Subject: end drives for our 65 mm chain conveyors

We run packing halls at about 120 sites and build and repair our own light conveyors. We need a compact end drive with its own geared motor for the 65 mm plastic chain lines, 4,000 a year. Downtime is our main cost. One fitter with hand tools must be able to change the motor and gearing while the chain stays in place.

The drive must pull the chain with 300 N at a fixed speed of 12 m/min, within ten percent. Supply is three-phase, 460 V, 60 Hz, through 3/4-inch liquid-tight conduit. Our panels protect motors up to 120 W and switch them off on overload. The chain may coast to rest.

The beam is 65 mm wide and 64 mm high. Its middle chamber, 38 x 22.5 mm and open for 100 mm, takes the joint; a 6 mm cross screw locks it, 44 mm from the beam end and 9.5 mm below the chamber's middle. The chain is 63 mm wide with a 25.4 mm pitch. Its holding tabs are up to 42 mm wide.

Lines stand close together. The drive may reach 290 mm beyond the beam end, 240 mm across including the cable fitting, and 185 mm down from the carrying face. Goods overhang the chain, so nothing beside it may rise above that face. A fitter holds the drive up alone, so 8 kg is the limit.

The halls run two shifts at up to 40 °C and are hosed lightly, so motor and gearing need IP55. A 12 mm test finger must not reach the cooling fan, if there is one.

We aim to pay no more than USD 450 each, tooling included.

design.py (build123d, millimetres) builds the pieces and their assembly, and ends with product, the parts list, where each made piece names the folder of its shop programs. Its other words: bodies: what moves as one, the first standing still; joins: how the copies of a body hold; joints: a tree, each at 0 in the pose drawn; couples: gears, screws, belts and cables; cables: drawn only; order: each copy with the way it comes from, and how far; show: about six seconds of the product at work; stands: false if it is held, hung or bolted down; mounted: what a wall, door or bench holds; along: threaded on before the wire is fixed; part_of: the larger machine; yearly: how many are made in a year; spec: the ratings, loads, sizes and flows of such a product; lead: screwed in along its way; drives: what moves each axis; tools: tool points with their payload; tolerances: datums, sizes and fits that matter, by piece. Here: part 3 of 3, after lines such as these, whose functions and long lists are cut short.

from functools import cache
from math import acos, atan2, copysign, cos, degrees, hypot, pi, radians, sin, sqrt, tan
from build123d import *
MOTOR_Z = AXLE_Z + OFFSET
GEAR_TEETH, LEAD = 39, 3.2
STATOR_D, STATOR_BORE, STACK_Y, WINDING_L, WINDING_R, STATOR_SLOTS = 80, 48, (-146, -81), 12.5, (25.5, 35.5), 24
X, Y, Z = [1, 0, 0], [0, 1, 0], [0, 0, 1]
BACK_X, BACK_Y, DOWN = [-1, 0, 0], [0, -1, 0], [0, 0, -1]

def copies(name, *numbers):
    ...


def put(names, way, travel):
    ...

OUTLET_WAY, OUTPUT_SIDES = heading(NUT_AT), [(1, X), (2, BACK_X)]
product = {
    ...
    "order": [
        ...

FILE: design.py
        {"group": "rotor", "steps": [
            {"put": ["Rotor shaft-1"]}, put("Rotor-1", BACK_Y, 140),
            put(["Pinion bearing inner ring-1", "Pinion bearing outer ring-1"], Y, 60), put("Circlip 15-1", Y, 45),
            put(["Fan bearing inner ring-1", "Fan bearing outer ring-1"], BACK_Y, 50)]},
        {**put("@rotor", BACK_Y, 70), "lead": LEAD, "at": [0, STACK_Y[1], MOTOR_Z]},  # the pinion screws itself into mesh
        put("Bearing retainer-1", Z, 75), put(copies("Retainer screw", 1, 2), BACK_Y, 150),
        # The shaft is slid until the mesh closes and the gaps are gauged: the first shim pack sets the gear 0.2 back from there, the second leaves 0.1 of end play at most.
        # Each seal is pressed home on its circlip.
        *[put(f"{name}-{n}", way, 20) for n, way in OUTPUT_SIDES for name in ("Shim", "Output bearing circlip", "Output seal")],
        # 0.10 l of polyglycol oil goes in first: it half fills the case, whose air then stays under 0.3 bar at 60 K of warming
        put("Cover gasket-1", Z, 20), put("Gear cover-1", Z, 20), put(copies("Cover screw", 1, 2, 3, 4), Z, 20),
        {"group": "stator", "steps": [
            {"put": ["Stator housing-1"]}, put(["Stator-1", "Stator winding-1"], Y, 120), put("Grommet-1", Z, 50),
            put(["Terminal board-1", *copies("Terminal stud", 1, 2, 3)], Z, 40), put(copies("Board screw", 1, 2), Z, 45),
            put(copies("Ring lug", 1, 2, 3), Z, 30)]},
        put("@stator", BACK_Y, 165),
        {"group": "end shield", "steps": [{"put": ["End shield-1"]}, put("Fan seal-1", Y, 25), put("Wave washer-1", Y, 20)]},
        put("@end shield", BACK_Y, 50),
        put(copies("Tie screw", 1, 2, 3, 4), BACK_Y, 170),
        put("Fan-1", BACK_Y, 30), put("Circlip 12-1", BACK_Y, 15), put("Fan guard-1", BACK_Y, 50),
        put("Flange screw-1", Z, 20), put("Flange screw-2", DOWN, 20),
        put("Rating plate-1", X, 20), put(copies("Drive screw", 1, 2), X, 15),
        {"group": "torque arm", "steps": [{"put": ["Torque arm-1"]}, put("Torque arm bush-1", BACK_X, 15)]},
        put("@torque arm", BACK_X, 20), put(copies("Gearbox screw", 1, 2, 3, 4), BACK_X, 30),
        # the head is a unit of its own
        {"group": "sprocket", "steps": [{"put": ["Sprocket hub-1"]}, put("Sprocket-1", X, 35)]},  # moulded over its hub
        {"group": "drive shaft", "steps": [
            {"put": ["Drive shaft-1"]}, put("Circlip 17-1", X, 130), put("Sprocket key-1", Z, 15), put("@sprocket", BACK_X, 55), put("Circlip 17-2", BACK_X, 20),
            put(["Frame bearing inner ring-1", "Frame bearing outer ring-1"], X, 130), put(["Frame bearing inner ring-2", "Frame bearing outer ring-2"], BACK_X, 20),
            put("Circlip 16-1", X, 95), put("Gearbox key-1", Z, 15)]},
        {"group": "outer side", "steps": [
            {"put": ["Outer side plate-1"]}, put(["Outer return guide-1", "Steering guide-1"], X, 25),
            put([*copies("Guide screw", 1, 2), *copies("Steering guide screw", 1, 2, 3)], BACK_X, 25)]},
        {"group": "head", "steps": [
            {"put": ["Motor side plate-1"]}, put(["Motor side return guide-1", "Steering guide-2"], BACK_X, 25),
            put([*copies("Guide screw", 3, 4), *copies("Steering guide screw", 4, 5, 6)], X, 45),
            put(["Connector-1", *copies("Spacer", 1, 2)], BACK_X, 25), put(copies("Frame screw", 4, 5, 6), X, 50),
            put("@drive shaft", BACK_X, 135), put("@outer side", BACK_X, 30), put(copies("Frame screw", 1, 2, 3), BACK_X, 30)]},
        # The gearmotor slides onto the greased shaft and the pin. It comes off the same way, after the cap and one screw, with the chain in place.
        put("@head", BACK_X, 105), put("End washer-1", X, 15), put("End screw-1", X, 25), put("End cap-1", X, 15),
        {"group": "elbow", "steps": [{"put": ["Elbow-1"]}, put("Sealing ring-1", BACK_X, 15)]},
        put("@elbow", X, 30), {"put": ["Locknut-1"], "path": [[-10, 0, 0], [0, 0, 40]]},
        {"group": "conduit", "steps": [{"put": ["Conduit-1", "Conduit core-1"]}, put("Earthing sleeve-1", [-v for v in OUTLET_WAY], 15)]},
        put("@conduit", OUTLET_WAY, 15),
        {"put": ["Ferrule-1"], "along": "Conduit-1"}, {"put": ["Gland nut-1"], "along": "Conduit-1"},
        put(copies("Ring lug", 4, 5, 6, 7), Z, 40), put(copies("Lock washer", 1, 2, 3, 4), Z, 40), put([*copies("Terminal nut", 1, 2, 3), "Earth screw-1"], Z, 45),
        put("Lid gasket-1", Z, 20), put("Lid-1", Z, 20), put(copies("Lid screw", 1, 2), Z, 25),
    ],
    "show": [{"move": {"sprocket": 1440}, "seconds": 6, "steady": True}],
    "spec": {
        "grams": 7000,
        "volts": 460, "watts": 120, "ip": 55, "rpm": 1640,
        "loads": [{"joint": "sprocket", "newton_metres": 13.5}, {"on": "Sprocket-1", "newtons": 300, "way": BACK_Y}],
    },
}
